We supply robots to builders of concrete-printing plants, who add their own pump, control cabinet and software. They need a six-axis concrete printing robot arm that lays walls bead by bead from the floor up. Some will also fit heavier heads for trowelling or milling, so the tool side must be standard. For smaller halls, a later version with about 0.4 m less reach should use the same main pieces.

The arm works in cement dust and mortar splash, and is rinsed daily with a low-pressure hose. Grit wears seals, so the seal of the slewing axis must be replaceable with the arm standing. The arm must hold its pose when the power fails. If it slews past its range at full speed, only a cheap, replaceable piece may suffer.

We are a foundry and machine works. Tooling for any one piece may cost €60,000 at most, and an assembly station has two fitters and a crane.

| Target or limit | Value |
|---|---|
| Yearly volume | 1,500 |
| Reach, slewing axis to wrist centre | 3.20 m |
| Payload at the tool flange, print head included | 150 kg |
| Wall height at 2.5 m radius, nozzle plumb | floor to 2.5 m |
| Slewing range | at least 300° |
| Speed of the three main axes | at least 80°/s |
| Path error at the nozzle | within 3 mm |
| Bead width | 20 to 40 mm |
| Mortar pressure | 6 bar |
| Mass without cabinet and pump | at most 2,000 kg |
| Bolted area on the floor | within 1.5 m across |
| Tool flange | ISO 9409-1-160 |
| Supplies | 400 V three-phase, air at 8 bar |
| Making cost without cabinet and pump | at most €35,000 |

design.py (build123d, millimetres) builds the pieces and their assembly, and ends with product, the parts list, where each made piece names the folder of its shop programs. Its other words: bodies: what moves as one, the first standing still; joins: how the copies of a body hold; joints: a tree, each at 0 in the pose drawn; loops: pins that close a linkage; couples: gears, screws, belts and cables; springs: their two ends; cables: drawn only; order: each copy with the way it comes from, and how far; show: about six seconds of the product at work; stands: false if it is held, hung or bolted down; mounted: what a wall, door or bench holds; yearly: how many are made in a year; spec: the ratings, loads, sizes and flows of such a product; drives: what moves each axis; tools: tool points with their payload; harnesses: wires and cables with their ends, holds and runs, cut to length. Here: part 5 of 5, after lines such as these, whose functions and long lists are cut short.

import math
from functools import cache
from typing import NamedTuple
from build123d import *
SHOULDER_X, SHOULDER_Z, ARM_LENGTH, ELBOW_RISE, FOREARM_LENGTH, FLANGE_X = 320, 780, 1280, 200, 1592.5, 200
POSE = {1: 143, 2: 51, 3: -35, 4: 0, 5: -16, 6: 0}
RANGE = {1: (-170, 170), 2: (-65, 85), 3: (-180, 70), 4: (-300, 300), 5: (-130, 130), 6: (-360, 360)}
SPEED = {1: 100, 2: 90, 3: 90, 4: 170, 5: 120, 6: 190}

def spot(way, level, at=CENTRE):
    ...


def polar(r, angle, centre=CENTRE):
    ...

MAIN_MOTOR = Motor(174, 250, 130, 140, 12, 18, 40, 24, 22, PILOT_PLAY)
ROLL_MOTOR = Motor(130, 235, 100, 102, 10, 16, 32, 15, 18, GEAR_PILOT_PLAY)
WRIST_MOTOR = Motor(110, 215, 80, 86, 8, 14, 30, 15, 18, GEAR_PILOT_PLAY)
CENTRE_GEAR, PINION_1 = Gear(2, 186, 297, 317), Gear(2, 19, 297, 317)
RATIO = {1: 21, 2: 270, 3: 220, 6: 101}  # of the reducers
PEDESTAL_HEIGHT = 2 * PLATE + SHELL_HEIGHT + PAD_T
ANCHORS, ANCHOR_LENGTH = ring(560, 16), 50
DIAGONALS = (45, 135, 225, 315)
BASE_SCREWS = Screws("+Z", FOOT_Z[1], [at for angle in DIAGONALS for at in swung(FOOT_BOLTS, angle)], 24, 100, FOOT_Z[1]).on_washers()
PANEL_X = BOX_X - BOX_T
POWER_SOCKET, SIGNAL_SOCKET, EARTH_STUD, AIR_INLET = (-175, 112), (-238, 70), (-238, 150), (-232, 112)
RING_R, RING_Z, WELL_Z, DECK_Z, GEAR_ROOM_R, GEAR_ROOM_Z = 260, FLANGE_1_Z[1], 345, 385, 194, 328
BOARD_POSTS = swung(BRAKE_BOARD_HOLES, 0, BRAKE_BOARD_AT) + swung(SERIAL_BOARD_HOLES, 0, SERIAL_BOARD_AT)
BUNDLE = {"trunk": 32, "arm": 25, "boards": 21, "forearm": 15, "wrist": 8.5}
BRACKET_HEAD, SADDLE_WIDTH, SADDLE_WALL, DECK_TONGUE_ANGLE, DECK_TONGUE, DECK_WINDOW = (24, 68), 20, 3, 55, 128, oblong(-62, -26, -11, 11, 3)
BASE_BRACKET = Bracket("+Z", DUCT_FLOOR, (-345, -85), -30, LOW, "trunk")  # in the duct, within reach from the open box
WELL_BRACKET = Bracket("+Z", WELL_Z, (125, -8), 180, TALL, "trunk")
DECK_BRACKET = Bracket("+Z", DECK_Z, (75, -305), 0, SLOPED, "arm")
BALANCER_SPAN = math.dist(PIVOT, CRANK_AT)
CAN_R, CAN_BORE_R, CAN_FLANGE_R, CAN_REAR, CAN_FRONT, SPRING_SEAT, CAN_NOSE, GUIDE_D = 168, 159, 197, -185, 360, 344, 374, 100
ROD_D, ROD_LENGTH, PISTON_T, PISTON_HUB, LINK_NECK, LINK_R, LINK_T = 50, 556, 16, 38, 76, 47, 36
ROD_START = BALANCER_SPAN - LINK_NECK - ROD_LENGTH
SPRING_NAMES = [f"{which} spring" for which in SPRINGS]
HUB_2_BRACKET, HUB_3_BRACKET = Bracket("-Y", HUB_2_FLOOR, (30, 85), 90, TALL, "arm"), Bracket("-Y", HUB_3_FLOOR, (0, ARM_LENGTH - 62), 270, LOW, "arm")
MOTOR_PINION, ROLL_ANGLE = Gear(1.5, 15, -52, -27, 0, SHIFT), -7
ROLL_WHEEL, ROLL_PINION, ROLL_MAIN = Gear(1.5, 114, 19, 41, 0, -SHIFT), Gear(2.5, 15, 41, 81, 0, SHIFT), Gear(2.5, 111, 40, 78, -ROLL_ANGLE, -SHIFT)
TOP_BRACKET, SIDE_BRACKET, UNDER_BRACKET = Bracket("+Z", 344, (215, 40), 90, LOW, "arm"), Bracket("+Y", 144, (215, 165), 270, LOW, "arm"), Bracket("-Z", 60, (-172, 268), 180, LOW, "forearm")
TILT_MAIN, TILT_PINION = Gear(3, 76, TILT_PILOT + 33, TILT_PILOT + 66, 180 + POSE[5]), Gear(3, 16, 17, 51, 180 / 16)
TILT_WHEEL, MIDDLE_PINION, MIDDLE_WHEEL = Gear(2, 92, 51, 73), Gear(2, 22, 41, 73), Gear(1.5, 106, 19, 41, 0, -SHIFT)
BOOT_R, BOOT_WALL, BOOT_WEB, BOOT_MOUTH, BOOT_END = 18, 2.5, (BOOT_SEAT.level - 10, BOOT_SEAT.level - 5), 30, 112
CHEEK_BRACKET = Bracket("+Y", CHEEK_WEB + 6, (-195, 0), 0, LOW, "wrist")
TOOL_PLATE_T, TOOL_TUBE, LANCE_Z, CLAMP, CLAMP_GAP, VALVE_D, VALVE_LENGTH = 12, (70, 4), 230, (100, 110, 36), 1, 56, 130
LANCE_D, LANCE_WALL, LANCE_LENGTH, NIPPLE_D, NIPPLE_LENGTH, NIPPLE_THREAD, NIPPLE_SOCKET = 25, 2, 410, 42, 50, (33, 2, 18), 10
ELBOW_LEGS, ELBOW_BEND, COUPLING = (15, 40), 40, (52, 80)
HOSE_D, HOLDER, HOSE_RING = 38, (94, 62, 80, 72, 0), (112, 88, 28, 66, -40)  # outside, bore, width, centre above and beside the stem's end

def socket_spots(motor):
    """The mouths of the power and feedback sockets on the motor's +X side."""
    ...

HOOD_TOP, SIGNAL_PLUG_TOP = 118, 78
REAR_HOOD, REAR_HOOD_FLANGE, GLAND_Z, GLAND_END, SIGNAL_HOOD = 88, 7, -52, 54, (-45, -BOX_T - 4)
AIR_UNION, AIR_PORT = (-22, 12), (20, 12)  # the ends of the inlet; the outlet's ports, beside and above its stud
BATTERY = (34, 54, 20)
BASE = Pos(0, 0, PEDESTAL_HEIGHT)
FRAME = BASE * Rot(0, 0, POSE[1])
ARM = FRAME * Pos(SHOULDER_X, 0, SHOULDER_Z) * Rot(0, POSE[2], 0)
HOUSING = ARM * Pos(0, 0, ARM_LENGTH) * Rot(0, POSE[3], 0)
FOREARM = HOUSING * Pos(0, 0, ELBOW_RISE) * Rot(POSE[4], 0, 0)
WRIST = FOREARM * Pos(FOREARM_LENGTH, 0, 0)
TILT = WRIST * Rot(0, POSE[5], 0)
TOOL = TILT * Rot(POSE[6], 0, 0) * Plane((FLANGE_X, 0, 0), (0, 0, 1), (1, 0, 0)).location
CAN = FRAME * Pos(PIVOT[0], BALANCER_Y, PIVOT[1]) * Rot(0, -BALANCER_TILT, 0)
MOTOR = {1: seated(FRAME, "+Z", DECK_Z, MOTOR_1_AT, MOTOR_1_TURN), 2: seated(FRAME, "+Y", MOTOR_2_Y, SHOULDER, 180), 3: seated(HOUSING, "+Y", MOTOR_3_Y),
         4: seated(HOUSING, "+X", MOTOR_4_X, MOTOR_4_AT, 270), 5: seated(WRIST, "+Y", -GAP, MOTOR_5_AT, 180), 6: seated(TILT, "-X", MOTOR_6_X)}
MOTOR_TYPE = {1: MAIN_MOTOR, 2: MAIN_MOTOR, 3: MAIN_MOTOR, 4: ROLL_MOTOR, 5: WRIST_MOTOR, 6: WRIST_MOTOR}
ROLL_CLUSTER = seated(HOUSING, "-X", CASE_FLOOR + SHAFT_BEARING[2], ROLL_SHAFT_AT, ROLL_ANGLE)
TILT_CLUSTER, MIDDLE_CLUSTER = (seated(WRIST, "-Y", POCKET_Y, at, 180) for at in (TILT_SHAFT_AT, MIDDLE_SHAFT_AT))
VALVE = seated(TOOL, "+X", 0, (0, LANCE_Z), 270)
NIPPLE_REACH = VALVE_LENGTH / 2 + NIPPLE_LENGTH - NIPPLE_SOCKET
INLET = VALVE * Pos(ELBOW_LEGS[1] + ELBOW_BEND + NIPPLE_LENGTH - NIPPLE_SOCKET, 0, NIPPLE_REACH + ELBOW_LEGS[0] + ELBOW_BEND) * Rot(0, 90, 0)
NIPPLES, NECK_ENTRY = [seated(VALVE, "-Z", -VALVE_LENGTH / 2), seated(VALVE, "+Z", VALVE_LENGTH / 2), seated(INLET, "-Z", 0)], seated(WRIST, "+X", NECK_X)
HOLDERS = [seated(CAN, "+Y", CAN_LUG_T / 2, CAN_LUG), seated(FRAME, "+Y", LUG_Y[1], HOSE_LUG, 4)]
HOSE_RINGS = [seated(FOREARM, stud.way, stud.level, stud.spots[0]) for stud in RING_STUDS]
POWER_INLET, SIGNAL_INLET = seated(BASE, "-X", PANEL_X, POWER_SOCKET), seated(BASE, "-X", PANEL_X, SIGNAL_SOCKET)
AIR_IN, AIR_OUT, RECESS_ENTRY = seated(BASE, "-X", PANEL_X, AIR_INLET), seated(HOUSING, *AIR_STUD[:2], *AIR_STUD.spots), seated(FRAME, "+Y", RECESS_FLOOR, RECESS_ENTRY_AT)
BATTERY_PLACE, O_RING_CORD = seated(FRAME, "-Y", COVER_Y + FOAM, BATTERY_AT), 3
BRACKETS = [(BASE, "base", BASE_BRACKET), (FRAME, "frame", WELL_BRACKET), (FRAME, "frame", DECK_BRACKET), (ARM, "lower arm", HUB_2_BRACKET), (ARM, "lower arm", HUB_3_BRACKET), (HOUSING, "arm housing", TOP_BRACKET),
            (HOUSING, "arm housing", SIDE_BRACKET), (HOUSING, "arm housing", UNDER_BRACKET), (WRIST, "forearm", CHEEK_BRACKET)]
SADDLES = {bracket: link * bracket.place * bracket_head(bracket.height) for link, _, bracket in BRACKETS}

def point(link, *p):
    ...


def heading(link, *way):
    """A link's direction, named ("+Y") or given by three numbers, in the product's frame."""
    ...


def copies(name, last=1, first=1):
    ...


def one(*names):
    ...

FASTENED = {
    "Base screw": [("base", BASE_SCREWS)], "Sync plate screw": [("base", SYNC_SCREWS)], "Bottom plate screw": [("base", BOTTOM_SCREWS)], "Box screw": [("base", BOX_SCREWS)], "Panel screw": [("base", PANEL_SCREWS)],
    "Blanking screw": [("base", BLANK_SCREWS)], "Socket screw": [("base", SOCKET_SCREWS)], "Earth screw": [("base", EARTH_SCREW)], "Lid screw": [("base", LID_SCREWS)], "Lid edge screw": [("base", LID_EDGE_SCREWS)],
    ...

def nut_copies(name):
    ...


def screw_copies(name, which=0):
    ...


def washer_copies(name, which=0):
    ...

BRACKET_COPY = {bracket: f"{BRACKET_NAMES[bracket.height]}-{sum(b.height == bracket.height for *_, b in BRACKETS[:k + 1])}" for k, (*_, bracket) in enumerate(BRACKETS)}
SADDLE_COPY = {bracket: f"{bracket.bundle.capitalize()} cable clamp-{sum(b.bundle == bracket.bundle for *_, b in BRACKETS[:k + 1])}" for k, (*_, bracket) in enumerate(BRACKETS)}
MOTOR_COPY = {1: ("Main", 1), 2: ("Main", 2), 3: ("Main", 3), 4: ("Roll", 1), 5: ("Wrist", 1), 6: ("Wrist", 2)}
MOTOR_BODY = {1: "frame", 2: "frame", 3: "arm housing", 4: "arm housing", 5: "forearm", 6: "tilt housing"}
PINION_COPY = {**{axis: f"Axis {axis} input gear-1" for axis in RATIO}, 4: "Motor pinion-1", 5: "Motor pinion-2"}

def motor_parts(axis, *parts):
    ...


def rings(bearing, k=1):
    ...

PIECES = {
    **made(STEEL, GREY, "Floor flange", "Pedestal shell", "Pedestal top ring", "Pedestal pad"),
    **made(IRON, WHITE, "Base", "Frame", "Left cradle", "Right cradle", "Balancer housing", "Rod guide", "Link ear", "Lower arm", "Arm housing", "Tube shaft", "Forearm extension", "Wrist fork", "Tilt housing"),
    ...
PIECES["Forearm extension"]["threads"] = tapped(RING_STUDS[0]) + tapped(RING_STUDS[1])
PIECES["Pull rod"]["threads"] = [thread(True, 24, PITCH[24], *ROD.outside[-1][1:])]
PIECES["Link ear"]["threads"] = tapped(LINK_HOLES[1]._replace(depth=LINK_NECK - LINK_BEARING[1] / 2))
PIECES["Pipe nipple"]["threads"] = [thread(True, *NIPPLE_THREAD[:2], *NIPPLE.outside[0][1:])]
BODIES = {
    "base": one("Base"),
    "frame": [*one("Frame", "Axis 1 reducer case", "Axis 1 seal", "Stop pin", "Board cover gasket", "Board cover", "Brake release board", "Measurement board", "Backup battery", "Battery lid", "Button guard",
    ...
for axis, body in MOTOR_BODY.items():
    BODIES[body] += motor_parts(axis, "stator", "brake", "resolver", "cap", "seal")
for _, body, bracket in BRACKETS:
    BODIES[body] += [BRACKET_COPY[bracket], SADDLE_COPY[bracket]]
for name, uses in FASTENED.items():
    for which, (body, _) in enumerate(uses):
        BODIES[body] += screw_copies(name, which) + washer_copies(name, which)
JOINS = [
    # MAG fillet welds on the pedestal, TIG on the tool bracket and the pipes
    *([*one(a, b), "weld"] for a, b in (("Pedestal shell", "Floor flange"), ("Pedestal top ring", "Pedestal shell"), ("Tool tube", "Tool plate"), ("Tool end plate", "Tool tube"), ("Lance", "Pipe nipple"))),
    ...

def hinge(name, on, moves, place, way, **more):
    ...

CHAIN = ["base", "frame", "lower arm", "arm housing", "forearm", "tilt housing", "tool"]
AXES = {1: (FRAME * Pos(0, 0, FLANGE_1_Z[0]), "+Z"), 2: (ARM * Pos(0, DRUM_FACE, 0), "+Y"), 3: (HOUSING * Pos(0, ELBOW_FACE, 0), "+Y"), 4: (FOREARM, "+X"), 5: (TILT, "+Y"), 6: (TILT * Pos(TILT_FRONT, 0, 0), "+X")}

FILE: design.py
JOINTS = [
    # the controller keeps these ranges; just past them lie the stop pin of axis 1 and the dampers of axes 2, 3 and 5
    *(hinge(f"axis {axis}", CHAIN[axis - 1], CHAIN[axis], *AXES[axis], range=[end - POSE[axis] for end in RANGE[axis]]) for axis in AXES),
    *(hinge(f"motor {axis}", MOTOR_BODY[axis], f"rotor {axis}", MOTOR[axis], "+Z") for axis in MOTOR),
    hinge("centre gear", "base", "centre gear", FRAME * Pos(0, 0, RING_Z), "+Z"),
    hinge("axis 4 shaft", "arm housing", "axis 4 shaft", ROLL_CLUSTER, "-Z"),
    hinge("axis 5 second shaft", "forearm", "axis 5 second shaft", TILT_CLUSTER, "-Z"),
    hinge("axis 5 first shaft", "forearm", "axis 5 first shaft", MIDDLE_CLUSTER, "-Z"),
    hinge("balancer swing", "frame", "balancer", CAN, "+Y"),
    {"name": "balancer stroke", "type": "slide", "on": "balancer", "moves": "pull rod", "at": point(CAN, CAN_NOSE, 0, 0), "axis": heading(CAN, "+X")}]


def mesh(follows, drive, pinion, wheel, *between):
    return {"follows": follows, "drive": drive, "ratio": -wheel.teeth / pinion.teeth, "between": list(between)}


COUPLES = [
    {"follows": "centre gear", "drive": "axis 1", "ratio": RATIO[1] + 1, "between": one("Axis 1 centre gear", "Axis 1 reducer case"), "unit": True},
    # the centre gear's turn is counted from the base, the motor's from the frame
    {"follows": "motor 1", "drive": "centre gear", "ratio": -CENTRE_GEAR.teeth / PINION_1.teeth * RATIO[1] / (RATIO[1] + 1), "between": one("Axis 1 input gear", "Axis 1 centre gear"), "unit": True},
    *({"follows": f"motor {axis}", "drive": f"axis {axis}", "ratio": way * RATIO[axis], "between": one(f"Axis {axis} input gear", f"Axis {axis} reducer carrier"), "unit": True} for axis, way in ((2, 1), (3, -1), (6, -1))),
    mesh("axis 4 shaft", "axis 4", ROLL_PINION, ROLL_MAIN, *one("Axis 4 pinion shaft", "Axis 4 main gear")),
    mesh("motor 4", "axis 4 shaft", MOTOR_PINION, ROLL_WHEEL, PINION_COPY[4], "Axis 4 first gear-1"),
    mesh("axis 5 second shaft", "axis 5", TILT_PINION, TILT_MAIN, *one("Axis 5 second shaft", "Axis 5 main gear")),
    mesh("axis 5 first shaft", "axis 5 second shaft", MIDDLE_PINION, TILT_WHEEL, *one("Axis 5 first shaft", "Axis 5 second gear")),
    mesh("motor 5", "axis 5 first shaft", MOTOR_PINION, MIDDLE_WHEEL, PINION_COPY[5], "Axis 5 first gear-1")]
# rated and peak in N m: what the motor gives through its gearing, or what the reducer bears if that is less. The balancer adds up to 7600 N m on axis 2.
TORQUE = {1: (3900, 9800), 2: (6800, 17000), 3: (4900, 12200), 4: (1135, 2800), 5: (1135, 2800), 6: (570, 1850)}


# ---------------------------------------------------------------- order of assembly
def put(what, link=None, way=None, travel=0):
    names = [what] if isinstance(what, str) else what
    return {"put": names, **({"from": heading(link, way), "travel": travel} if way else {})}


def led(what, link, *moves):
    """Comes in by several straight moves, listed from its place outward."""
    return {**put(what), "path": [[round(b - a, 3) for a, b in zip(point(link), point(link, *move))] for move in moves]}


def screw(name, link, which=0):
    screws = FASTENED[name][which][1]
    return put(screw_copies(name, which), link, screws.way, screws.length + 5)


def bolt(name, link, which=0):
    return put(washer_copies(name, which), link, FASTENED[name][which][1].way, 30), screw(name, link, which)


def group(name, *steps):
    return {"group": name, "steps": list(steps)}


def fit_bracket(bracket, *moves, travel=200):
    which, link = next((k, link) for k, (link, _, b) in enumerate(BRACKETS) if b == bracket)
    if moves:
        return led(BRACKET_COPY[bracket], link, *moves), led(screw_copies("Bracket screw", which), link, *moves)
    return put(BRACKET_COPY[bracket], link, bracket.way, travel), screw("Bracket screw", link, which)


def fit_saddle(bracket, *moves):
    place, which = SADDLES[bracket], list(SADDLES).index(bracket)
    return led(SADDLE_COPY[bracket], place, *moves or [(0, 0, 120)]), led(screw_copies("Cable clamp screw", which), place, *moves or [(0, 0, 120)])


def screw_flange(name):
    """The washers and screws of a forearm flange come in from the side, three at a time."""
    return [led(names[3 * k:3 * k + 3], FOREARM, (-47, 0, 0), (0, *polar(120, angle))) for names in (washer_copies(name), screw_copies(name)) for k, angle in enumerate(DIAGONALS)]


def screw_feet(name):
    """The washers and screws of a foot come in from the side, under the frame's deck."""
    return [led(names[2 * k:2 * k + 2], BASE, (0, 0, BASE_SCREWS.length + 5), (*polar(250, angle), 0)) for names in (washer_copies(name), screw_copies(name)) for k, angle in enumerate(DIAGONALS)]


def fit_motor(axis, link):
    kind, k = MOTOR_COPY[axis]
    return (group(f"motor {axis}", put(motor_parts(axis, "stator", "rotor", "brake", "resolver", "cap")), put(PINION_COPY[axis], MOTOR[axis], "-Z", 50), put(motor_parts(axis, "seal"), MOTOR[axis], "-Z", 120)),
            put(f"@motor {axis}", MOTOR[axis], "+Z", 320), screw(f"{kind} motor screw", link, k - 1))


def build_cluster(name, place, shaft, wheel, way, *keys):
    return group(name, put(one(shaft)), *(put(key, place, side, 20) for key, side in zip(keys, ("+X", "-X"))), put(one(wheel), place, way, 60))


def fit_holder(holder, place, k):
    return group(f"holder {k}", put(holder), put(f"Holder insert-{k}", place, "-Z", 20)), put(f"@holder {k}", place, "+Z", 60)


# The faces of the four reducers and of both gear covers get flange sealant; shims set the bearings; the six gear rooms are leak-tested and filled with oil last
ROBOT_ORDER = [
    put("Base-1"), put(copies("Lifting eye", 4), BASE, "+Z", 60), put("Protection tube-1", BASE, "+Z", 130), put("Protection tube seal-1", BASE, "+Z", 220), put("Drain plug-1", BASE, "+Y", 40), put("Sync plate-1", BASE, "-X", 20), screw("Sync plate screw", BASE),
    *fit_bracket(BASE_BRACKET, (0, 0, 30), (-150, 0, 0)),
    group("frame", put("Frame-1"), put("Stop pin-1", FRAME, "-Z", 180), screw("Stop pin screw", FRAME),
          put(one("Axis 1 reducer carrier", "Axis 1 reducer case", "Axis 1 centre gear"), FRAME, "-Z", 150), screw("Axis 1 front screw", FRAME), *bolt("Axis 1 case screw", FRAME), put("Fill plug-1", FRAME, "+Z", 30)),
    put("@frame", FRAME, "+Z", 220), screw("Axis 1 carrier screw", BASE), *(led(copy, FRAME, (0, 0, 60), (-60, -60, 0), (0, -400, 100)) for copy in one("Axis 1 seal", "Protection ring")),
    group("box", put("Connector box-1"), put(nut_copies("Box nut"), BASE, "+X", 10)), put("@box", BASE, "-X", 100), screw("Box screw", BASE),
    *fit_bracket(WELL_BRACKET, (0, 0, 30), (0, -120, 0), (0, 0, 120)), *fit_bracket(DECK_BRACKET), put(copies("Frame oil plug", 4), FRAME, "+Y", 60),
    put(one("Axis 2 reducer case", "Axis 2 reducer carrier"), FRAME, "-Y", 200), screw("Axis 2 case screw", FRAME),
    group("lower arm", put("Lower arm-1"), put(copies("Damper", 4), ARM, "+Y", 40), screw("Damper screw", ARM), screw("Damper screw", ARM, 1)),
    put("@lower arm", ARM, "-Y", 250), *bolt("Axis 2 output screw", ARM), *fit_bracket(HUB_2_BRACKET), *fit_motor(2, FRAME),
    # the springs are closed in under a press; a press tool in the service cover's place holds the rod by its flats, and out to length, until the link shaft is in
    group("balancer", put("Balancer housing-1"), group("guide", put("Rod guide-1"), put("Guide bush-1", CAN, "-X", 50), put("Guide bush-2", CAN, "+X", 50)), put("@guide", CAN, "+X", 230), screw("Rod guide screw", CAN),
          put(one(*SPRING_NAMES), CAN, "-X", 560), group("rod", put("Pull rod-1"), put("Piston-1", CAN, "+X", 620)), put("@rod", CAN, "-X", 800),
          group("link ear", put("Link ear-1"), put(rings("Link"), CAN, "+Y", 40), put("Link spacer-1", CAN, "+Y", 30), put("Link spacer-2", CAN, "-Y", 30)), put("@link ear", CAN, "+X", 50), put("Rod pin-1", CAN, "+Y", 50),
          put("Balancer end cover-1", CAN, "-X", 40), screw("End cover screw", CAN),
          put(rings("Cradle", 1), CAN, "+Y", 40), put(rings("Cradle", 2), CAN, "-Y", 40)),
    put("Right cradle-1", FRAME, "+Z", 150), put(copies("Cradle dowel", 4, 3), FRAME, "+Z", 50), *bolt("Cradle screw", FRAME, 1),
    {**led("@balancer", FRAME, (0, 24, 0), (-300, 0, 400)), "turn": {"at": point(CAN), "axis": heading(CAN, "-Y"), "angle": 14}},
    led("Left cradle-1", FRAME, (0, 40, 0), (-400, 60, 0)), put(copies("Cradle dowel", 2), FRAME, "+Z", 50), *bolt("Cradle screw", FRAME),
    put("Link shaft-1", ARM, "-Y", 230), screw("Link shaft screw", ARM), put("Balancer service cover-1", CAN, "-X", 40), screw("Service cover screw", CAN), put("Cradle cap-1", FRAME, "+Y", 30), put("Cradle cap-2", FRAME, "-Y", 30), *fit_motor(1, FRAME),
    group("upper arm", put("Arm housing-1"), put(rings("Front"), HOUSING, "+X", 60), put("Axis 4 front seal-1", HOUSING, "+X", 40), put("Tube shaft-1", HOUSING, "+X", 420), put(rings("Rear"), HOUSING, "-X", 80),
          put([*one("Axis 4 shim", "Axis 4 gear seal", "Shaft shim"), *copies("Gear case dowel", 2)], HOUSING, "-X", 70), put(rings("Shaft"), HOUSING, "-X", 60), build_cluster("axis 4 shaft", ROLL_CLUSTER, "Axis 4 pinion shaft", "Axis 4 first gear", "-Z", "Axis 4 key-1"),
          group("axis 4 gears", put("Axis 4 main gear-1"), put("@axis 4 shaft", ROLL_CLUSTER, "+X", 120)), put("@axis 4 gears", HOUSING, "-X", 80), screw("Axis 4 gear screw", FOREARM), put(rings("Shaft", 2), HOUSING, "-X", 30),
          put("Shaft shim-2", HOUSING, "-X", 20), put("Gear case cover-1", HOUSING, "-X", 80), screw("Gear case screw", HOUSING), put("Axis 4 rear seal-1", HOUSING, "-X", 30), put("Cable guide-1", HOUSING, "-X", 30), put(copies("Guide washer", 3), HOUSING, "-X", 20), screw("Cable guide screw", HOUSING),
          put(copies("Gear case oil plug", 2), HOUSING, "-X", 40), put(one("Axis 3 reducer case", "Axis 3 reducer carrier"), HOUSING, "-Y", 160), screw("Axis 3 case screw", HOUSING),
          put(copies("Elbow oil plug", 2), HOUSING, "+Y", 30), put("Air outlet-1", HOUSING, "-Z", 30), *fit_bracket(TOP_BRACKET), *fit_bracket(SIDE_BRACKET), *fit_bracket(UNDER_BRACKET)),
    put("@upper arm", HOUSING, "+Y", 120), *bolt("Axis 3 output screw", ARM), *fit_bracket(HUB_3_BRACKET), *fit_motor(3, HOUSING), *fit_motor(4, HOUSING),
    group("extension", put("Forearm extension-1"), put("Forearm dowel-1", FOREARM, "-X", 20)), put("@extension", FOREARM, "+X", 40), *screw_flange("Extension screw"),

    group("wrist", put("Wrist fork-1"), put("Forearm dowel-2", WRIST, "-X", 20), led(copies("Damper", 6, 5), WRIST, (0, 30, 0), (400, 0, 0)), led(screw_copies("Damper screw", 2), WRIST, (0, 45, 0), (400, 0, 0)),
          put(["Axis 5 seal-1", "Shaft shim-3", "Shaft shim-5", *copies("Wrist dowel", 2)], WRIST, "-Y", 70), put("Axis 5 seal-2", WRIST, "+Y", 60),
          group("tilt unit", put("Tilt housing-1"), put(one("Axis 6 reducer case", "Axis 6 reducer carrier"), TILT, "+X", 80), screw("Axis 6 case screw", TILT), *fit_motor(6, TILT),
                put("Axis 6 oil plug-1", TILT, "+Z", 30), put(copies("Turning disc dowel", 2), TOOL, "+Z", 30), put("Turning disc-1", TOOL, "+Z", 30), screw("Turning disc screw", TOOL),
                put("Axis 5 hub seal-1", TILT, "-Y", 20), put("Axis 5 hub seal-2", TILT, "+Y", 20)),
          put("@tilt unit", TILT, "+X", 400), put(rings("Tilt", 1), WRIST, "-Y", 70), put(rings("Tilt", 2), WRIST, "+Y", 60), put("Axis 5 shim-1", WRIST, "+Y", 30), put("Hollow trunnion-1", WRIST, "+Y", 60), screw("Trunnion screw", TILT),
          put(rings("Shaft", 3), WRIST, "-Y", 60), put(rings("Shaft", 5), WRIST, "-Y", 60), put("Axis 5 main gear-1", WRIST, "-Y", 80), screw("Axis 5 gear screw", TILT),
          build_cluster("first shaft", MIDDLE_CLUSTER, "Axis 5 first shaft", "Axis 5 first gear", "-Z"), put("@first shaft", WRIST, "-Y", 80),
          build_cluster("second shaft", TILT_CLUSTER, "Axis 5 second shaft", "Axis 5 second gear", "+Z", *copies("Axis 5 key", 2)), put("@second shaft", WRIST, "-Y", 110), put(rings("Shaft", 4), WRIST, "-Y", 30), put(rings("Shaft", 6), WRIST, "-Y", 30),
          put(["Shaft shim-4", "Shaft shim-6"], WRIST, "-Y", 20), *fit_bracket(CHEEK_BRACKET),
          put("Wrist gear cover-1", WRIST, "-Y", 70), screw("Gear cover screw", WRIST), put(copies("Wrist oil plug", 2), WRIST, "-Y", 30),
          # the axis 6 cable is plugged into its motor through the trunnion, and the boot slid over it
          put("Motor boot-1", WRIST, "+Y", 90), put("Boot grommet-1", WRIST, "+Y", 40), *fit_saddle(CHEEK_BRACKET)),
    put("@wrist", FOREARM, "+X", 40), *screw_flange("Wrist screw"),
    group("panel", put("Connector panel-1"), put(nut_copies("Panel nut"), BASE, "+X", 10), put(nut_copies("Lid nut"), BASE, "-Z", 10), put("Air inlet-1", BASE, "-X", 30), put("Air inlet nut-1", BASE, "+X", 30),
          put("Power socket-1", BASE, "-X", 30), put("Power socket hood-1", BASE, "+X", 30), screw("Socket screw", BASE), put("Signal socket-1", BASE, "-X", 30), put("Socket nut-1", BASE, "+X", 30), put("Signal socket hood-1", BASE, "+X", 30), screw("Earth screw", BASE), put("Earth nut-1", BASE, "+X", 20)),
    put("@panel", BASE, "-X", 200), screw("Panel screw", BASE),
    # the harness is laid here, with the base open underneath on its stand; then clamps and grommets close round it, motor 5 goes in, and the covers are shut
    *fit_saddle(BASE_BRACKET, (0, 0, 45), (-130, -75, 0), (0, 0, 130)), *fit_saddle(WELL_BRACKET, (0, 0, 40), (125, -40, 0), (0, 0, 600)), *fit_saddle(DECK_BRACKET, (0, 0, 40), (0, -150, 0)),
    *(step for bracket in (HUB_2_BRACKET, HUB_3_BRACKET, TOP_BRACKET, SIDE_BRACKET, UNDER_BRACKET) for step in fit_saddle(bracket)),
    put("Bottom plate-1", BASE, "-Z", 80), screw("Bottom plate screw", BASE),
    led("Neck grommet-1", WRIST, (150, 0, 0), (0, 200, 0)), *fit_motor(5, WRIST), put("Recess grommet-1", FRAME, "+Y", 220),
    group("boards", put("Board cover-1"), put("Spare port plug-1", FRAME, "+Y", 20), put(copies("Board standoff", len(BOARD_POSTS)), FRAME, "+Y", 20), put(one("Brake release board", "Measurement board"), FRAME, "-Y", 30), screw("Board screw", FRAME),
          put(one("Button membrane", "Battery lid gasket"), FRAME, "+Y", 20), put("Button guard-1", FRAME, "+Y", 20), screw("Guard screw", FRAME), group("battery", put("Battery lid-1"), put("Backup battery-1", FRAME, "-Y", 20)), put("@battery", FRAME, "+Y", 40), screw("Battery lid screw", FRAME)),
    put("Board cover gasket-1", FRAME, "+Y", 30), put("@boards", FRAME, "+Y", 60), screw("Board cover screw", FRAME),
    put(copies("Blanking plate", 2), BASE, "-X", 20), screw("Blanking screw", BASE), put("Box lid-1", BASE, "+Z", 30), screw("Lid screw", BASE), screw("Lid edge screw", BASE),
    put("Hatch-1", FOREARM, "+Y", 30), screw("Hatch screw", FOREARM), put("Hatch-2", FOREARM, "-Y", 30), screw("Hatch screw", FOREARM, 1),
    put("Wrist cable gasket-1", WRIST, "+Y", 50), put("Wrist cable cover-1", WRIST, "+Y", 50), screw("Cable cover screw", WRIST), put(copies("Cover plug", 2), WRIST, "+Y", 20)]
ORDER = [
    put("Floor flange-1"), put("Pedestal shell-1", BASE, "+Z", 50), put("Pedestal top ring-1", BASE, "+Z", 50), put(copies("Pedestal pad", 4), BASE, "+Z", 50),
    put(copies("Floor anchor", len(ANCHORS)), BASE, "+Z", 60), put(copies("Anchor nut", len(ANCHORS)), BASE, "+Z", 60), put(copies("Guide pin", 2), BASE, "+Z", 60),
    group("robot", *ROBOT_ORDER), put("@robot", BASE, "+Z", 100), *screw_feet("Base screw"),
    put("Power plug-1", BASE, "-X", 40), put("Signal plug-1", BASE, "-X", 40),
    put("Tool dowel-1", TOOL, "+Z", 30), group("tool bracket", put("Tool plate-1"), put("Tool tube-1", TOOL, "+Z", 20), put("Tool end plate-1", TOOL, "+Z", 20)), put("@tool bracket", TOOL, "+Z", 30), screw("Tool screw", TOOL),
    group("print head", put("Pinch valve-1"), put("Pipe gasket-1", VALVE, "-Z", 30), put("Pipe gasket-2", VALVE, "+Z", 30), group("lance", put("Pipe nipple-1"), put("Lance-1", VALVE, "-Z", 20)), put("@lance", VALVE, "-Z", 30),
          group("inlet", put("Inlet elbow-1"), put("Pipe nipple-2", VALVE, "-Z", 20), put("Pipe nipple-3", INLET, "+Z", 20)), put("@inlet", VALVE, "+Z", 30),
          group("coupling", put("Hose coupling-1"), put("Pipe gasket-3", INLET, "-Z", 30)), put("@coupling", INLET, "+Z", 30)),
    put("Valve clamp-1", TOOL, "+Z", 20), put("@print head", TOOL, "+Z", 60), put("Valve clamp-2", TOOL, "+Z", 50), screw("Clamp screw", TOOL),
    *fit_holder("Orange hose holder-1", HOLDERS[0], 1), put("Holder screw-1", HOLDERS[0], "-Z", 35), *fit_holder("White hose holder-1", HOLDERS[1], 2), put("Holder screw-2", HOLDERS[1], "-Z", 35),
    *(step for k, place in enumerate(HOSE_RINGS, 1) for step in (put(f"Ring stud-{k}", place, "+Z", 30), *fit_holder(f"Hose ring-{k}", place, k + 2)))]

# ---------------------------------------------------------------- mortar hose and air line
LINKS = dict(zip(CHAIN, (BASE, FRAME, ARM, HOUSING, FOREARM, TILT, TOOL)))


def via(body, p, way, link=None):
    link = link or LINKS[body]
    return [body, point(link, *p), heading(link, *way)]


HOSE_FLOOR = HOSE_D / 2 + 1 - PEDESTAL_HEIGHT
MORTAR_HOSE = [
    via("tool", (0, 0, COUPLING[1]), (0, 0, 1), INLET), via("forearm", (1380, 20, 155), (-1, 0.1, -0.05)), via("forearm", (1000, 105, 112), (-1, 0.32, -0.18)),
    via("forearm", (0, HOSE_RING[4] + 14, HOSE_RING[3]), (-1, 0.6, 0.1), HOSE_RINGS[0]), via("frame", (1330, 235, 1230), (-1, 0, -0.62)), via("frame", (735, 225, 995), (-1, 0, -0.22)),
    via("frame", (320, 205, 930), (-1, -0.1, -0.12)), via("frame", (0, -10, HOLDER[3]), (-1, 0, 0), HOLDERS[1]), via("frame", (-180, 25, 900), (-1, -0.9, 0)),
    via("balancer", (0, 0, HOLDER[3]), (-1, 0, 0), HOLDERS[0]), via("frame", (-590, -70, 690), (-0.55, 0.15, -1)), via("frame", (-675, -50, 60), (-0.1, 0, -1)),
    via("base", (520, -465, -450), (-0.45, -0.5, -1)), via("base", (220, -745, HOSE_FLOOR), (-1, -0.7, 0)), via("base", (-400, -915, HOSE_FLOOR), (-1, 0.1, 0)), via("base", (-1320, -375, HOSE_FLOOR), (-1, 0.65, 0))]
COIL_R, COIL_TURNS, COIL_X, COIL_Y, COIL_Z = 24, 15, (300, 1150), -128, -128


def coil_point(k):
    """Quarter turns of the coiled air line, which is stretched most at its start."""
    f = k / (4 * COIL_TURNS)
    span, (y, z), (dy, dz) = COIL_X[1] - COIL_X[0], polar(COIL_R, 90 * k, (COIL_Y, COIL_Z)), polar(2 * math.pi * COIL_R * COIL_TURNS, 90 * k + 90)
    return via("forearm", (COIL_X[0] + span * f * (1.6 - 0.6 * f), y, z), (span * (1.6 - 1.2 * f), dy, dz))


AIR_LINE = [via("arm housing", (0, *AIR_PORT), (0, 1, 0), AIR_OUT), *(coil_point(k) for k in range(2, 4 * COIL_TURNS - 1)), via("forearm", (1330, -230, -130), (1, -0.15, 0.4)), via("forearm", (1650, -230, 30), (1, 0.1, 0.3)),
            via("tool", (30, 170, -10), (-0.6, -0.5, 1), VALVE), via("tool", (0, VALVE_D / 2 + 22, VALVE_LENGTH / 2 - 7), (0, -1, 0), VALVE)]

# ---------------------------------------------------------------- electrics
# The controller stands in a cabinet of its own; the floor cables reach the two sockets of the base.
#   400 V three-phase, one servo amplifier a motor: at stall 21 A (motors 1 to 3, whose lasting current the amplifiers cap at 18 A), 7.5 A (4), 5 A (5, 6), 2.5 times as much at peak; power socket, one screened servo cable to each motor, with its brake pair inside;
#     PE and screen are joined at both ends, and go to the socket's housing and the motor's case.
#   24 V for the brakes, 4 A, fused 5 A in the cabinet: power socket to J1 of the brake release board; from its J2 back to the terminals in the socket's hood, where the brake pairs begin. RELEASE lifts all six.
#     A button lifts one from +24V, which is dead in operation: the cabinet feeds it through its service key switch, with the motor contactors open.
#   24 V 0.3 A measuring rail, fused 1 A in the cabinet, and RS-485: signal socket to J1 of the measurement board, which makes 5 V, 3.3 V and the resolvers' 5 V rms at 4 kHz;
#     from J2, J3 and J4 four twisted pairs to each resolver and PTC, in a screen whose drain wire has a pin of its own and is grounded on the board.
#   3.6 V battery: J5 of the measurement board; with the measuring rail off it feeds the processor, the comparators and the pulses by which the turns are counted.
#   Air, 8 bar, switched by a solenoid valve at the pump: base union, a hose in the harness, union under the arm housing, coiled line; it shuts the pinch valve.
#   The stop buttons on cabinet and pendant open two contactors in series, which cut the motors and RELEASE, so that the spring brakes close.
MOTOR_AMPS, BRAKE_AMPS = dict(zip(POSE, (21, 21, 21, 7.5, 5, 5))), dict(zip(POSE, (0.8, 0.8, 0.8, 0.6, 0.5, 0.5)))
MOTOR_CABLE = {MAIN_MOTOR: (4, 11), ROLL_MOTOR: (1.5, 8.5), WRIST_MOTOR: (0.75, 7.2)}  # mm2, diameter
BRAKE_SUPPLY_PINS, BUS_PINS = ["+24V", "GND", "GND", "RELEASE"], ["+24V", "GND", "BUS_A", "BUS_B"]
PHASE_COLOURS, PAIR_COLOURS = ("brown", "black", "grey", "green-yellow"), ("white", "brown", "green", "yellow", "grey", "pink", "blue", "red", "black")
MOTOR_PLUGS = {MAIN_MOTOR: ("M23 6", "M12 12"), ROLL_MOTOR: ("M17 6", "M12 12"), WRIST_MOTOR: ("Mini-Fit 2x3", "Micro-Fit 2x5")}  # the wrist's lie in its sealed cable room
PINS, HOOD_TERMINALS, BRAKE_PINS = range(1, 29), range(29, 41), (5, 6)


def phase_nets(axis):
    return [f"U{axis}", f"V{axis}", f"W{axis}", "PE"]


def feedback_nets(axis):
    """Four pairs and the screen; three resolvers share an exciter."""
    return [*(net for signal in (f"EXC{(axis + 2) // 3}", f"SIN{axis}", f"COS{axis}", f"PTC{axis}") for net in (signal, "GND")), "GND"]


def end(on, by, link, at, out, **more):
    return {"on": on, "by": by, "at": point(link, *at), "out": heading(link, out), **more}


def motor_ends(axis, **more):
    ways = {"row": "+Y", "exit": "+Z"} if MOTOR_TYPE[axis] == ROLL_MOTOR else {"row": "+Z"}
    return {f"{name}{axis}": end(*motor_parts(axis, "stator"), plug, MOTOR[axis], at, "+X", **{key: heading(MOTOR[axis], way) for key, way in ways.items()}, **more)
            for name, plug, at in zip(("motor", "resolver"), MOTOR_PLUGS[MOTOR_TYPE[axis]], socket_spots(MOTOR_TYPE[axis]))}


def breakout(link, at, along):
    return {"at": point(link, *at), "along": heading(link, *along)}


def gripped(copy, link, at, along):
    return {"by": copy, "after": copy, **breakout(link, at, along)}


def clamped(bracket):
    return gripped(SADDLE_COPY[bracket], SADDLES[bracket], (0, 0, BUNDLE[bracket.bundle] / 2 + SADDLE_WALL), (1, 0, 0))


def over(link, *places):
    return [point(link, *p) for p in places]


def cable(kind, d, start, stop, nets, colours, amps):
    return {"kind": kind, "d": d, "from": start[0], "to": stop[0], "cores": [[net, str(a), str(b), colour, 0 if net == "PE" else amps] for net, a, b, colour in zip(nets, start[1], stop[1], colours)]}


def motor_cables(axis):
    """The servo cable and the feedback cable of a motor."""
    size, d = MOTOR_CABLE[MOTOR_TYPE[axis]]
    servo = cable(f"4x{size} + 2x0.5 screened PTFE robot cable", d, ("power", PINS[4 * (axis - 1):]), (f"motor{axis}", PINS), phase_nets(axis), PHASE_COLOURS, MOTOR_AMPS[axis])
    servo["cores"] += [[net, str(a), str(b), f"{colour} 0.5 mm2", BRAKE_AMPS[axis]] for net, a, b, colour in zip((f"BRAKE{axis}", "GND"), HOOD_TERMINALS[axis - 1::6], BRAKE_PINS, ("white", "blue"))]
    return servo, cable("9x0.14 twisted pair screened robot cable", 5.4, (f"feedback{(axis + 1) // 2}", PINS[(axis - 1) % 2 * 9:]), (f"resolver{axis}", PINS), feedback_nets(axis), PAIR_COLOURS, 0.03)


def inline_ends(names, out, mates=()):
    """The plug pairs of the axis 6 cable, under the wrist's cable cover."""
    ends = [end("Wrist motor cap-1", plug, WRIST, (-335, 122, z), out, row=heading(WRIST, "+Z"), after="@motor 5") for plug, z in zip(MOTOR_PLUGS[WRIST_MOTOR], (14, -14))]
    return {name: {**plug, **({"mates": mates[k]} if mates else {})} for k, (name, plug) in enumerate(zip(names, ends))}


def tied(*via):
    return {"via": list(via), "cover": "ties"}


ARM_HARNESS = {
    "name": "Manipulator", "after": "@panel",
    "ends": {"power": end("Power socket-1", "heavy-duty", POWER_INLET, (GLAND_END, 0, GLAND_Z), "+X", drawn="Power socket hood-1", amps=40),
             "signal": end("Signal socket-1", "M23 12", SIGNAL_INLET, (0, 0, SIGNAL_HOOD[0]), "-Z", drawn="Signal socket hood-1"),
             "air": end("Air inlet-1", "fitting", AIR_IN, (0, 0, AIR_UNION[0]), "-Z"), "outlet": end("Air outlet-1", "fitting", AIR_OUT, (0, -AIR_PORT[0], AIR_PORT[1]), "-Y"),
             **{name: {"board": "Brake release board-1", "ref": ref} for name, ref in (("supply", "J1"), ("brakes", "J2"))},
             **{name: {"board": "Measurement board-1", "ref": ref, "keyed": "labelled"} for name, ref in (("bus", "J1"), ("feedback1", "J2"), ("feedback2", "J3"), ("feedback3", "J4"))},
             **{name: plug for axis in range(1, 5) for name, plug in motor_ends(axis).items()}, **motor_ends(5, after="@motor 5"), **inline_ends(("motor6", "resolver6"), "-X")},
    "holds": {"box": breakout(BASE, (-420, -62, 84), (1, -0.15, -0.15)), "base": clamped(BASE_BRACKET), "well": clamped(WELL_BRACKET), "boards": gripped("Recess grommet-1", RECESS_ENTRY, (0, 0, -6), (0, 0, 1)),
              "motors": breakout(FRAME, (18, 95, 515), (0, 1, 0.6)), "deck": clamped(DECK_BRACKET), "hub2": clamped(HUB_2_BRACKET), "hub3": clamped(HUB_3_BRACKET), "top": clamped(TOP_BRACKET),
              "side": clamped(SIDE_BRACKET), "under": clamped(UNDER_BRACKET), "neck": gripped("Neck grommet-1", NECK_ENTRY, (0, 0, -3), (0, 0, 1))},
    "runs": [tied("power", 170, "box"), ["signal", 245, "box"], ["air", 255, "box"], tied("box", 80, "base"),
             # a loop on the bottom plate winds and unwinds with axis 1
             {"via": ["base", 1980, *over(BASE, (-170, -175, 60), (20, -245, 48), (215, -100, 45), (190, 130, 45), (10, 205, 45), (-115, 105, 50), (-50, 10, 80), (0, 0, 180), (0, 0, 330)), "well"], "cover": "braid"},
             tied("well", 150, "boards"), ["boards", 200, "supply"], ["boards", 195, "brakes"], ["boards", 225, "bus"], ["boards", 200, "feedback1"], ["boards", 190, "feedback2"], ["boards", 195, "feedback3"],
             tied("well", 425, *over(FRAME, (200, -8, 456), (238, 2, 505), (195, 15, 558), (88, 28, 508), (35, 52, 500)), "motors"),
             ["motors", 224, *over(FRAME, (42, 180, 575)), "motor1"], ["motors", 175, "resolver1"], ["motors", 475, *over(FRAME, (45, 290, 690)), "motor2"], ["motors", 480, *over(FRAME, (35, 290, 700)), "resolver2"],
             tied("well", 570, *over(FRAME, (215, -80, 455), (140, -165, 430), (40, -205, 412), (35, -280, 425)), "deck"),
             ["deck", 495, *over(FRAME, (190, -315, 600), (270, -290, 740)), "hub2"],
             tied("hub2", 1170, *over(ARM, (35, -260, 400), (15, -270, 900)), "hub3"),
             ["hub3", 1100, *over(ARM, (0, -310, ARM_LENGTH + 150)), *over(HOUSING, (215, -200, 350)), "top"],
             tied("top", 300, *over(HOUSING, (215, 150, 320)), "side"),
             ["side", 245, "motor3"], ["side", 205, "resolver3"], ["side", 200, "motor4"], ["side", 175, "resolver4"], ["side", 270, "outlet"],
             tied("side", 575, *over(HOUSING, (215, 215, 50), (130, 295, 15), (-20, 285, 15)), "under"),
             ["under", 1930, *over(HOUSING, (-300, 200, 80), (-335, 70, 165), (-230, 0, ELBOW_RISE), (400, 0, ELBOW_RISE)), "neck"],
             ["neck", 155, "motor5"], ["neck", 160, "resolver5"], ["neck", 250, *over(WRIST, (-440, 70, 14)), "motor6"], ["neck", 255, *over(WRIST, (-440, 70, -14)), "resolver6"]],
    "cables": [*(each for axis in MOTOR for each in motor_cables(axis)),
               cable("12x0.5 robot cable", 9, ("brakes", PINS), ("power", HOOD_TERMINALS), [f"BRAKE{axis}" for axis in MOTOR] + ["GND"] * 6, 2 * PAIR_COLOURS[:6], max(BRAKE_AMPS.values())),
               cable("4x0.75 PTFE robot cable", 5.5, ("power", PINS[24:]), ("supply", PINS), BRAKE_SUPPLY_PINS, PAIR_COLOURS, sum(BRAKE_AMPS.values())),
               cable("4x0.25 twisted pair screened robot cable", 5.2, ("signal", PINS), ("bus", PINS), BUS_PINS, PAIR_COLOURS, 0.3), {"kind": "PU hose 6x4", "d": 6, "from": "air", "to": "outlet"}]}
# fine wires in a sleeve, gripped by the boot's grommet; one turn round the hollow trunnion takes up the swing of axis 5
AXIS_6_CABLE = {
    "name": "Axis 6 cable", "after": "Wrist oil plug-1",
    "ends": {**inline_ends(("power", "feedback"), "+X", ("Manipulator.motor6", "Manipulator.resolver6")), **motor_ends(6)},
    "holds": {"cheek": clamped(CHEEK_BRACKET), "trunnion": gripped("Boot grommet-1", TILT, (0, BOOT_END, 0), (0, -1, 0))},
    "runs": [["power", 136, "cheek"], ["feedback", 140, "cheek"], {"via": ["cheek", 790, *over(WRIST, (-70, 143, -40), (0, 142, -66), (64, 148, 0), (5, 156, 62), (-45, 158, 25)), "trunnion"], "cover": "braid"},
             ["trunnion", 47, "motor6"], ["trunnion", 50, "resolver6"]],
    "wires": [*([net, f"power.{pin}", f"motor6.{pin}", f"0.75 mm2 PTFE flex 600 V {colour}", MOTOR_AMPS[6] * (net != "PE")] for net, pin, colour in zip(phase_nets(6), PINS, PHASE_COLOURS)),
              *([net, f"power.{pin}", f"motor6.{pin}", f"AWG22 PTFE flex {colour}", BRAKE_AMPS[6]] for net, pin, colour in zip(("BRAKE6", "GND"), BRAKE_PINS, PAIR_COLOURS)),
              ["GND", "feedback.9", "resolver6.9", "AWG26 PTFE flex black", 0]],  # the screens' drain
    "cables": [cable("2x0.14 twisted pair screened robot cable", 2.8, ("feedback", PINS[k:]), ("resolver6", PINS[k:]), feedback_nets(6)[k:k + 2], PAIR_COLOURS[k:], 0.03) for k in range(0, 8, 2)]}
# long enough for the battery to come out with its lid and be unplugged there
BATTERY_LEAD = {
    "name": "Battery lead", "after": "@battery",
    "ends": {"cell": end("Backup battery-1", "JST XH 2", BATTERY_PLACE, (0, 15, BATTERY[2]), "+Z", row=heading(BATTERY_PLACE, "+X")), "board": {"board": "Measurement board-1", "ref": "J5"}},
    "runs": [["cell", 220, "board"]],
    "wires": [["VBAT", "cell.1", "board.1", "AWG24 red", 0.02], ["GND", "cell.2", "board.2", "AWG24 black", 0.02]]}
CABLE_FLOOR = 18 - PEDESTAL_HEIGHT
FLOOR_CABLES = {
    "name": "Floor cables",
    "ends": {"power": end("Power socket-1", "heavy-duty", POWER_INLET, (0, 0, HOOD_TOP), "+Z", drawn="Power plug-1"), "signal": end("Signal socket-1", "M23 12", SIGNAL_INLET, (0, 0, SIGNAL_PLUG_TOP), "+Z", drawn="Signal plug-1"),
             "earth": end("Earth screw-1", "ring M6", BASE, spot("X", PANEL_X, EARTH_STUD), "-Y", row=heading(BASE, "-X")),
             "air": end("Air inlet-1", "fitting", AIR_IN, (0, 0, AIR_UNION[1]), "+Z"), "cabinet": {"by": "open", "at": point(BASE, -1560, 470, CABLE_FLOOR), "out": heading(BASE, 1, -1, 0)}},
    "holds": {"tie": breakout(BASE, (-885, -200, -130), (-0.2, 0, -1))},
    "runs": [["power", 330, "tie"], ["signal", 325, "tie"], ["earth", 475, "tie"], ["air", 420, "tie"], tied("tie", 1170, *over(BASE, (-935, -140, -380), (-1120, 90, CABLE_FLOOR + 20)), "cabinet")],
    "wires": [["PE", "earth.1", "cabinet.1", "6 mm2 green-yellow"]],
    "cables": [{"kind": "12x4 + 16x1.5 grey screened motor cable", "d": 26, "from": "power", "to": "cabinet", "amps": MOTOR_AMPS[1]}, {"kind": "4x0.25 grey screened cable", "d": 8, "from": "signal", "to": "cabinet", "amps": 0.3},
               {"kind": "grey PU hose 6x4", "d": 6, "from": "air", "to": "cabinet"}]}
HARNESSES = [ARM_HARNESS, AXIS_6_CABLE, BATTERY_LEAD, FLOOR_CABLES]


def lance_at(x, y, z, seconds, roll=0, spin=0):
    """The move that brings the lance's tip to that place."""
    out = math.hypot(x, y) - SHOULDER_X - FLANGE_X - LANCE_Z
    up = z + NIPPLE_REACH + LANCE_LENGTH - PEDESTAL_HEIGHT - SHOULDER_Z
    span, upper = math.hypot(out, up), math.hypot(FOREARM_LENGTH, ELBOW_RISE)
    lean = math.degrees(math.atan2(out, up) - math.acos((ARM_LENGTH ** 2 + span ** 2 - upper ** 2) / (2 * ARM_LENGTH * span)))
    bend = 90 + math.degrees(math.atan2(ELBOW_RISE, FOREARM_LENGTH) - math.acos((ARM_LENGTH ** 2 + upper ** 2 - span ** 2) / (2 * ARM_LENGTH * upper)))
    angles = (math.degrees(math.atan2(y, x)), lean, bend, roll, -lean - bend, spin)
    return {"move": {f"axis {axis}": round(angle - POSE[axis], 1) for axis, angle in zip(POSE, angles)}, "seconds": seconds}


product = {
    "name": "Concrete printing robot, six axes, 150 kg, 3.20 m",
    "yearly": 1500,
    "pieces": PIECES,
    "bodies": BODIES,
    "joins": JOINS,
    "joints": JOINTS,
    "couples": COUPLES,
    "loops": [{"between": ["pull rod", "lower arm"], "at": point(CAN, BALANCER_SPAN, 0, 0), "axis": heading(CAN, "+Y")}],
    "springs": [{"copy": spring, "from": ["pull rod", point(CAN, ROD_START + PISTON_T, 0, 0)], "to": ["balancer", point(CAN, SPRING_SEAT, 0, 0)]} for spring in one(*SPRING_NAMES)],
    "drives": [{"joint": f"axis {axis}", "by": motor_parts(axis, "stator", "rotor"), "rated": rated, "peak": peak, "speed": SPEED[axis], "brake": True} for axis, (rated, peak) in TORQUE.items()],
    "tools": [{"on": "Turning disc-1", "at": point(TOOL), "payload_kg": 150}],  # the print head counts toward it
    "harnesses": HARNESSES,
    # mortar hose, rated at 40 bar, and coiled air line are sold ready-made; they slide in their rings and follow printing moves only, not the whole ranges
    "cables": [{"d": HOSE_D, "finish": "#3a3a38 plastic", "through": MORTAR_HOSE}, {"d": 8, "finish": "#2f8fe0 plastic", "through": AIR_LINE}],
    "order": ORDER,
    "show": [lance_at(-2300, 700, 120, 1.4), lance_at(-1500, 1900, 120, 1.1), lance_at(-1100, 1600, 120, 0.6), lance_at(-1900, 420, 120, 1.1), lance_at(-2300, 700, 140, 0.6),
             lance_at(-2300, 1100, 1000, 1.1, 60, -90), {"move": {f"axis {axis}": 0 for axis in POSE}, "seconds": 1.1}],
    "stands": False,
    "mounted": ["Floor flange-1", *copies("Floor anchor", len(ANCHORS))],
    "spec": {"grams": 1640000, "volts": 400, "mates": [["Turning disc-1", "PCD 160"]],
             "flows": [{"of": "mortar", "bar": 6, "in": point(INLET, 0, 0, COUPLING[1] - 5), "out": point(VALVE, 0, 0, 5 - NIPPLE_REACH - LANCE_LENGTH), "bore": 20}]}}
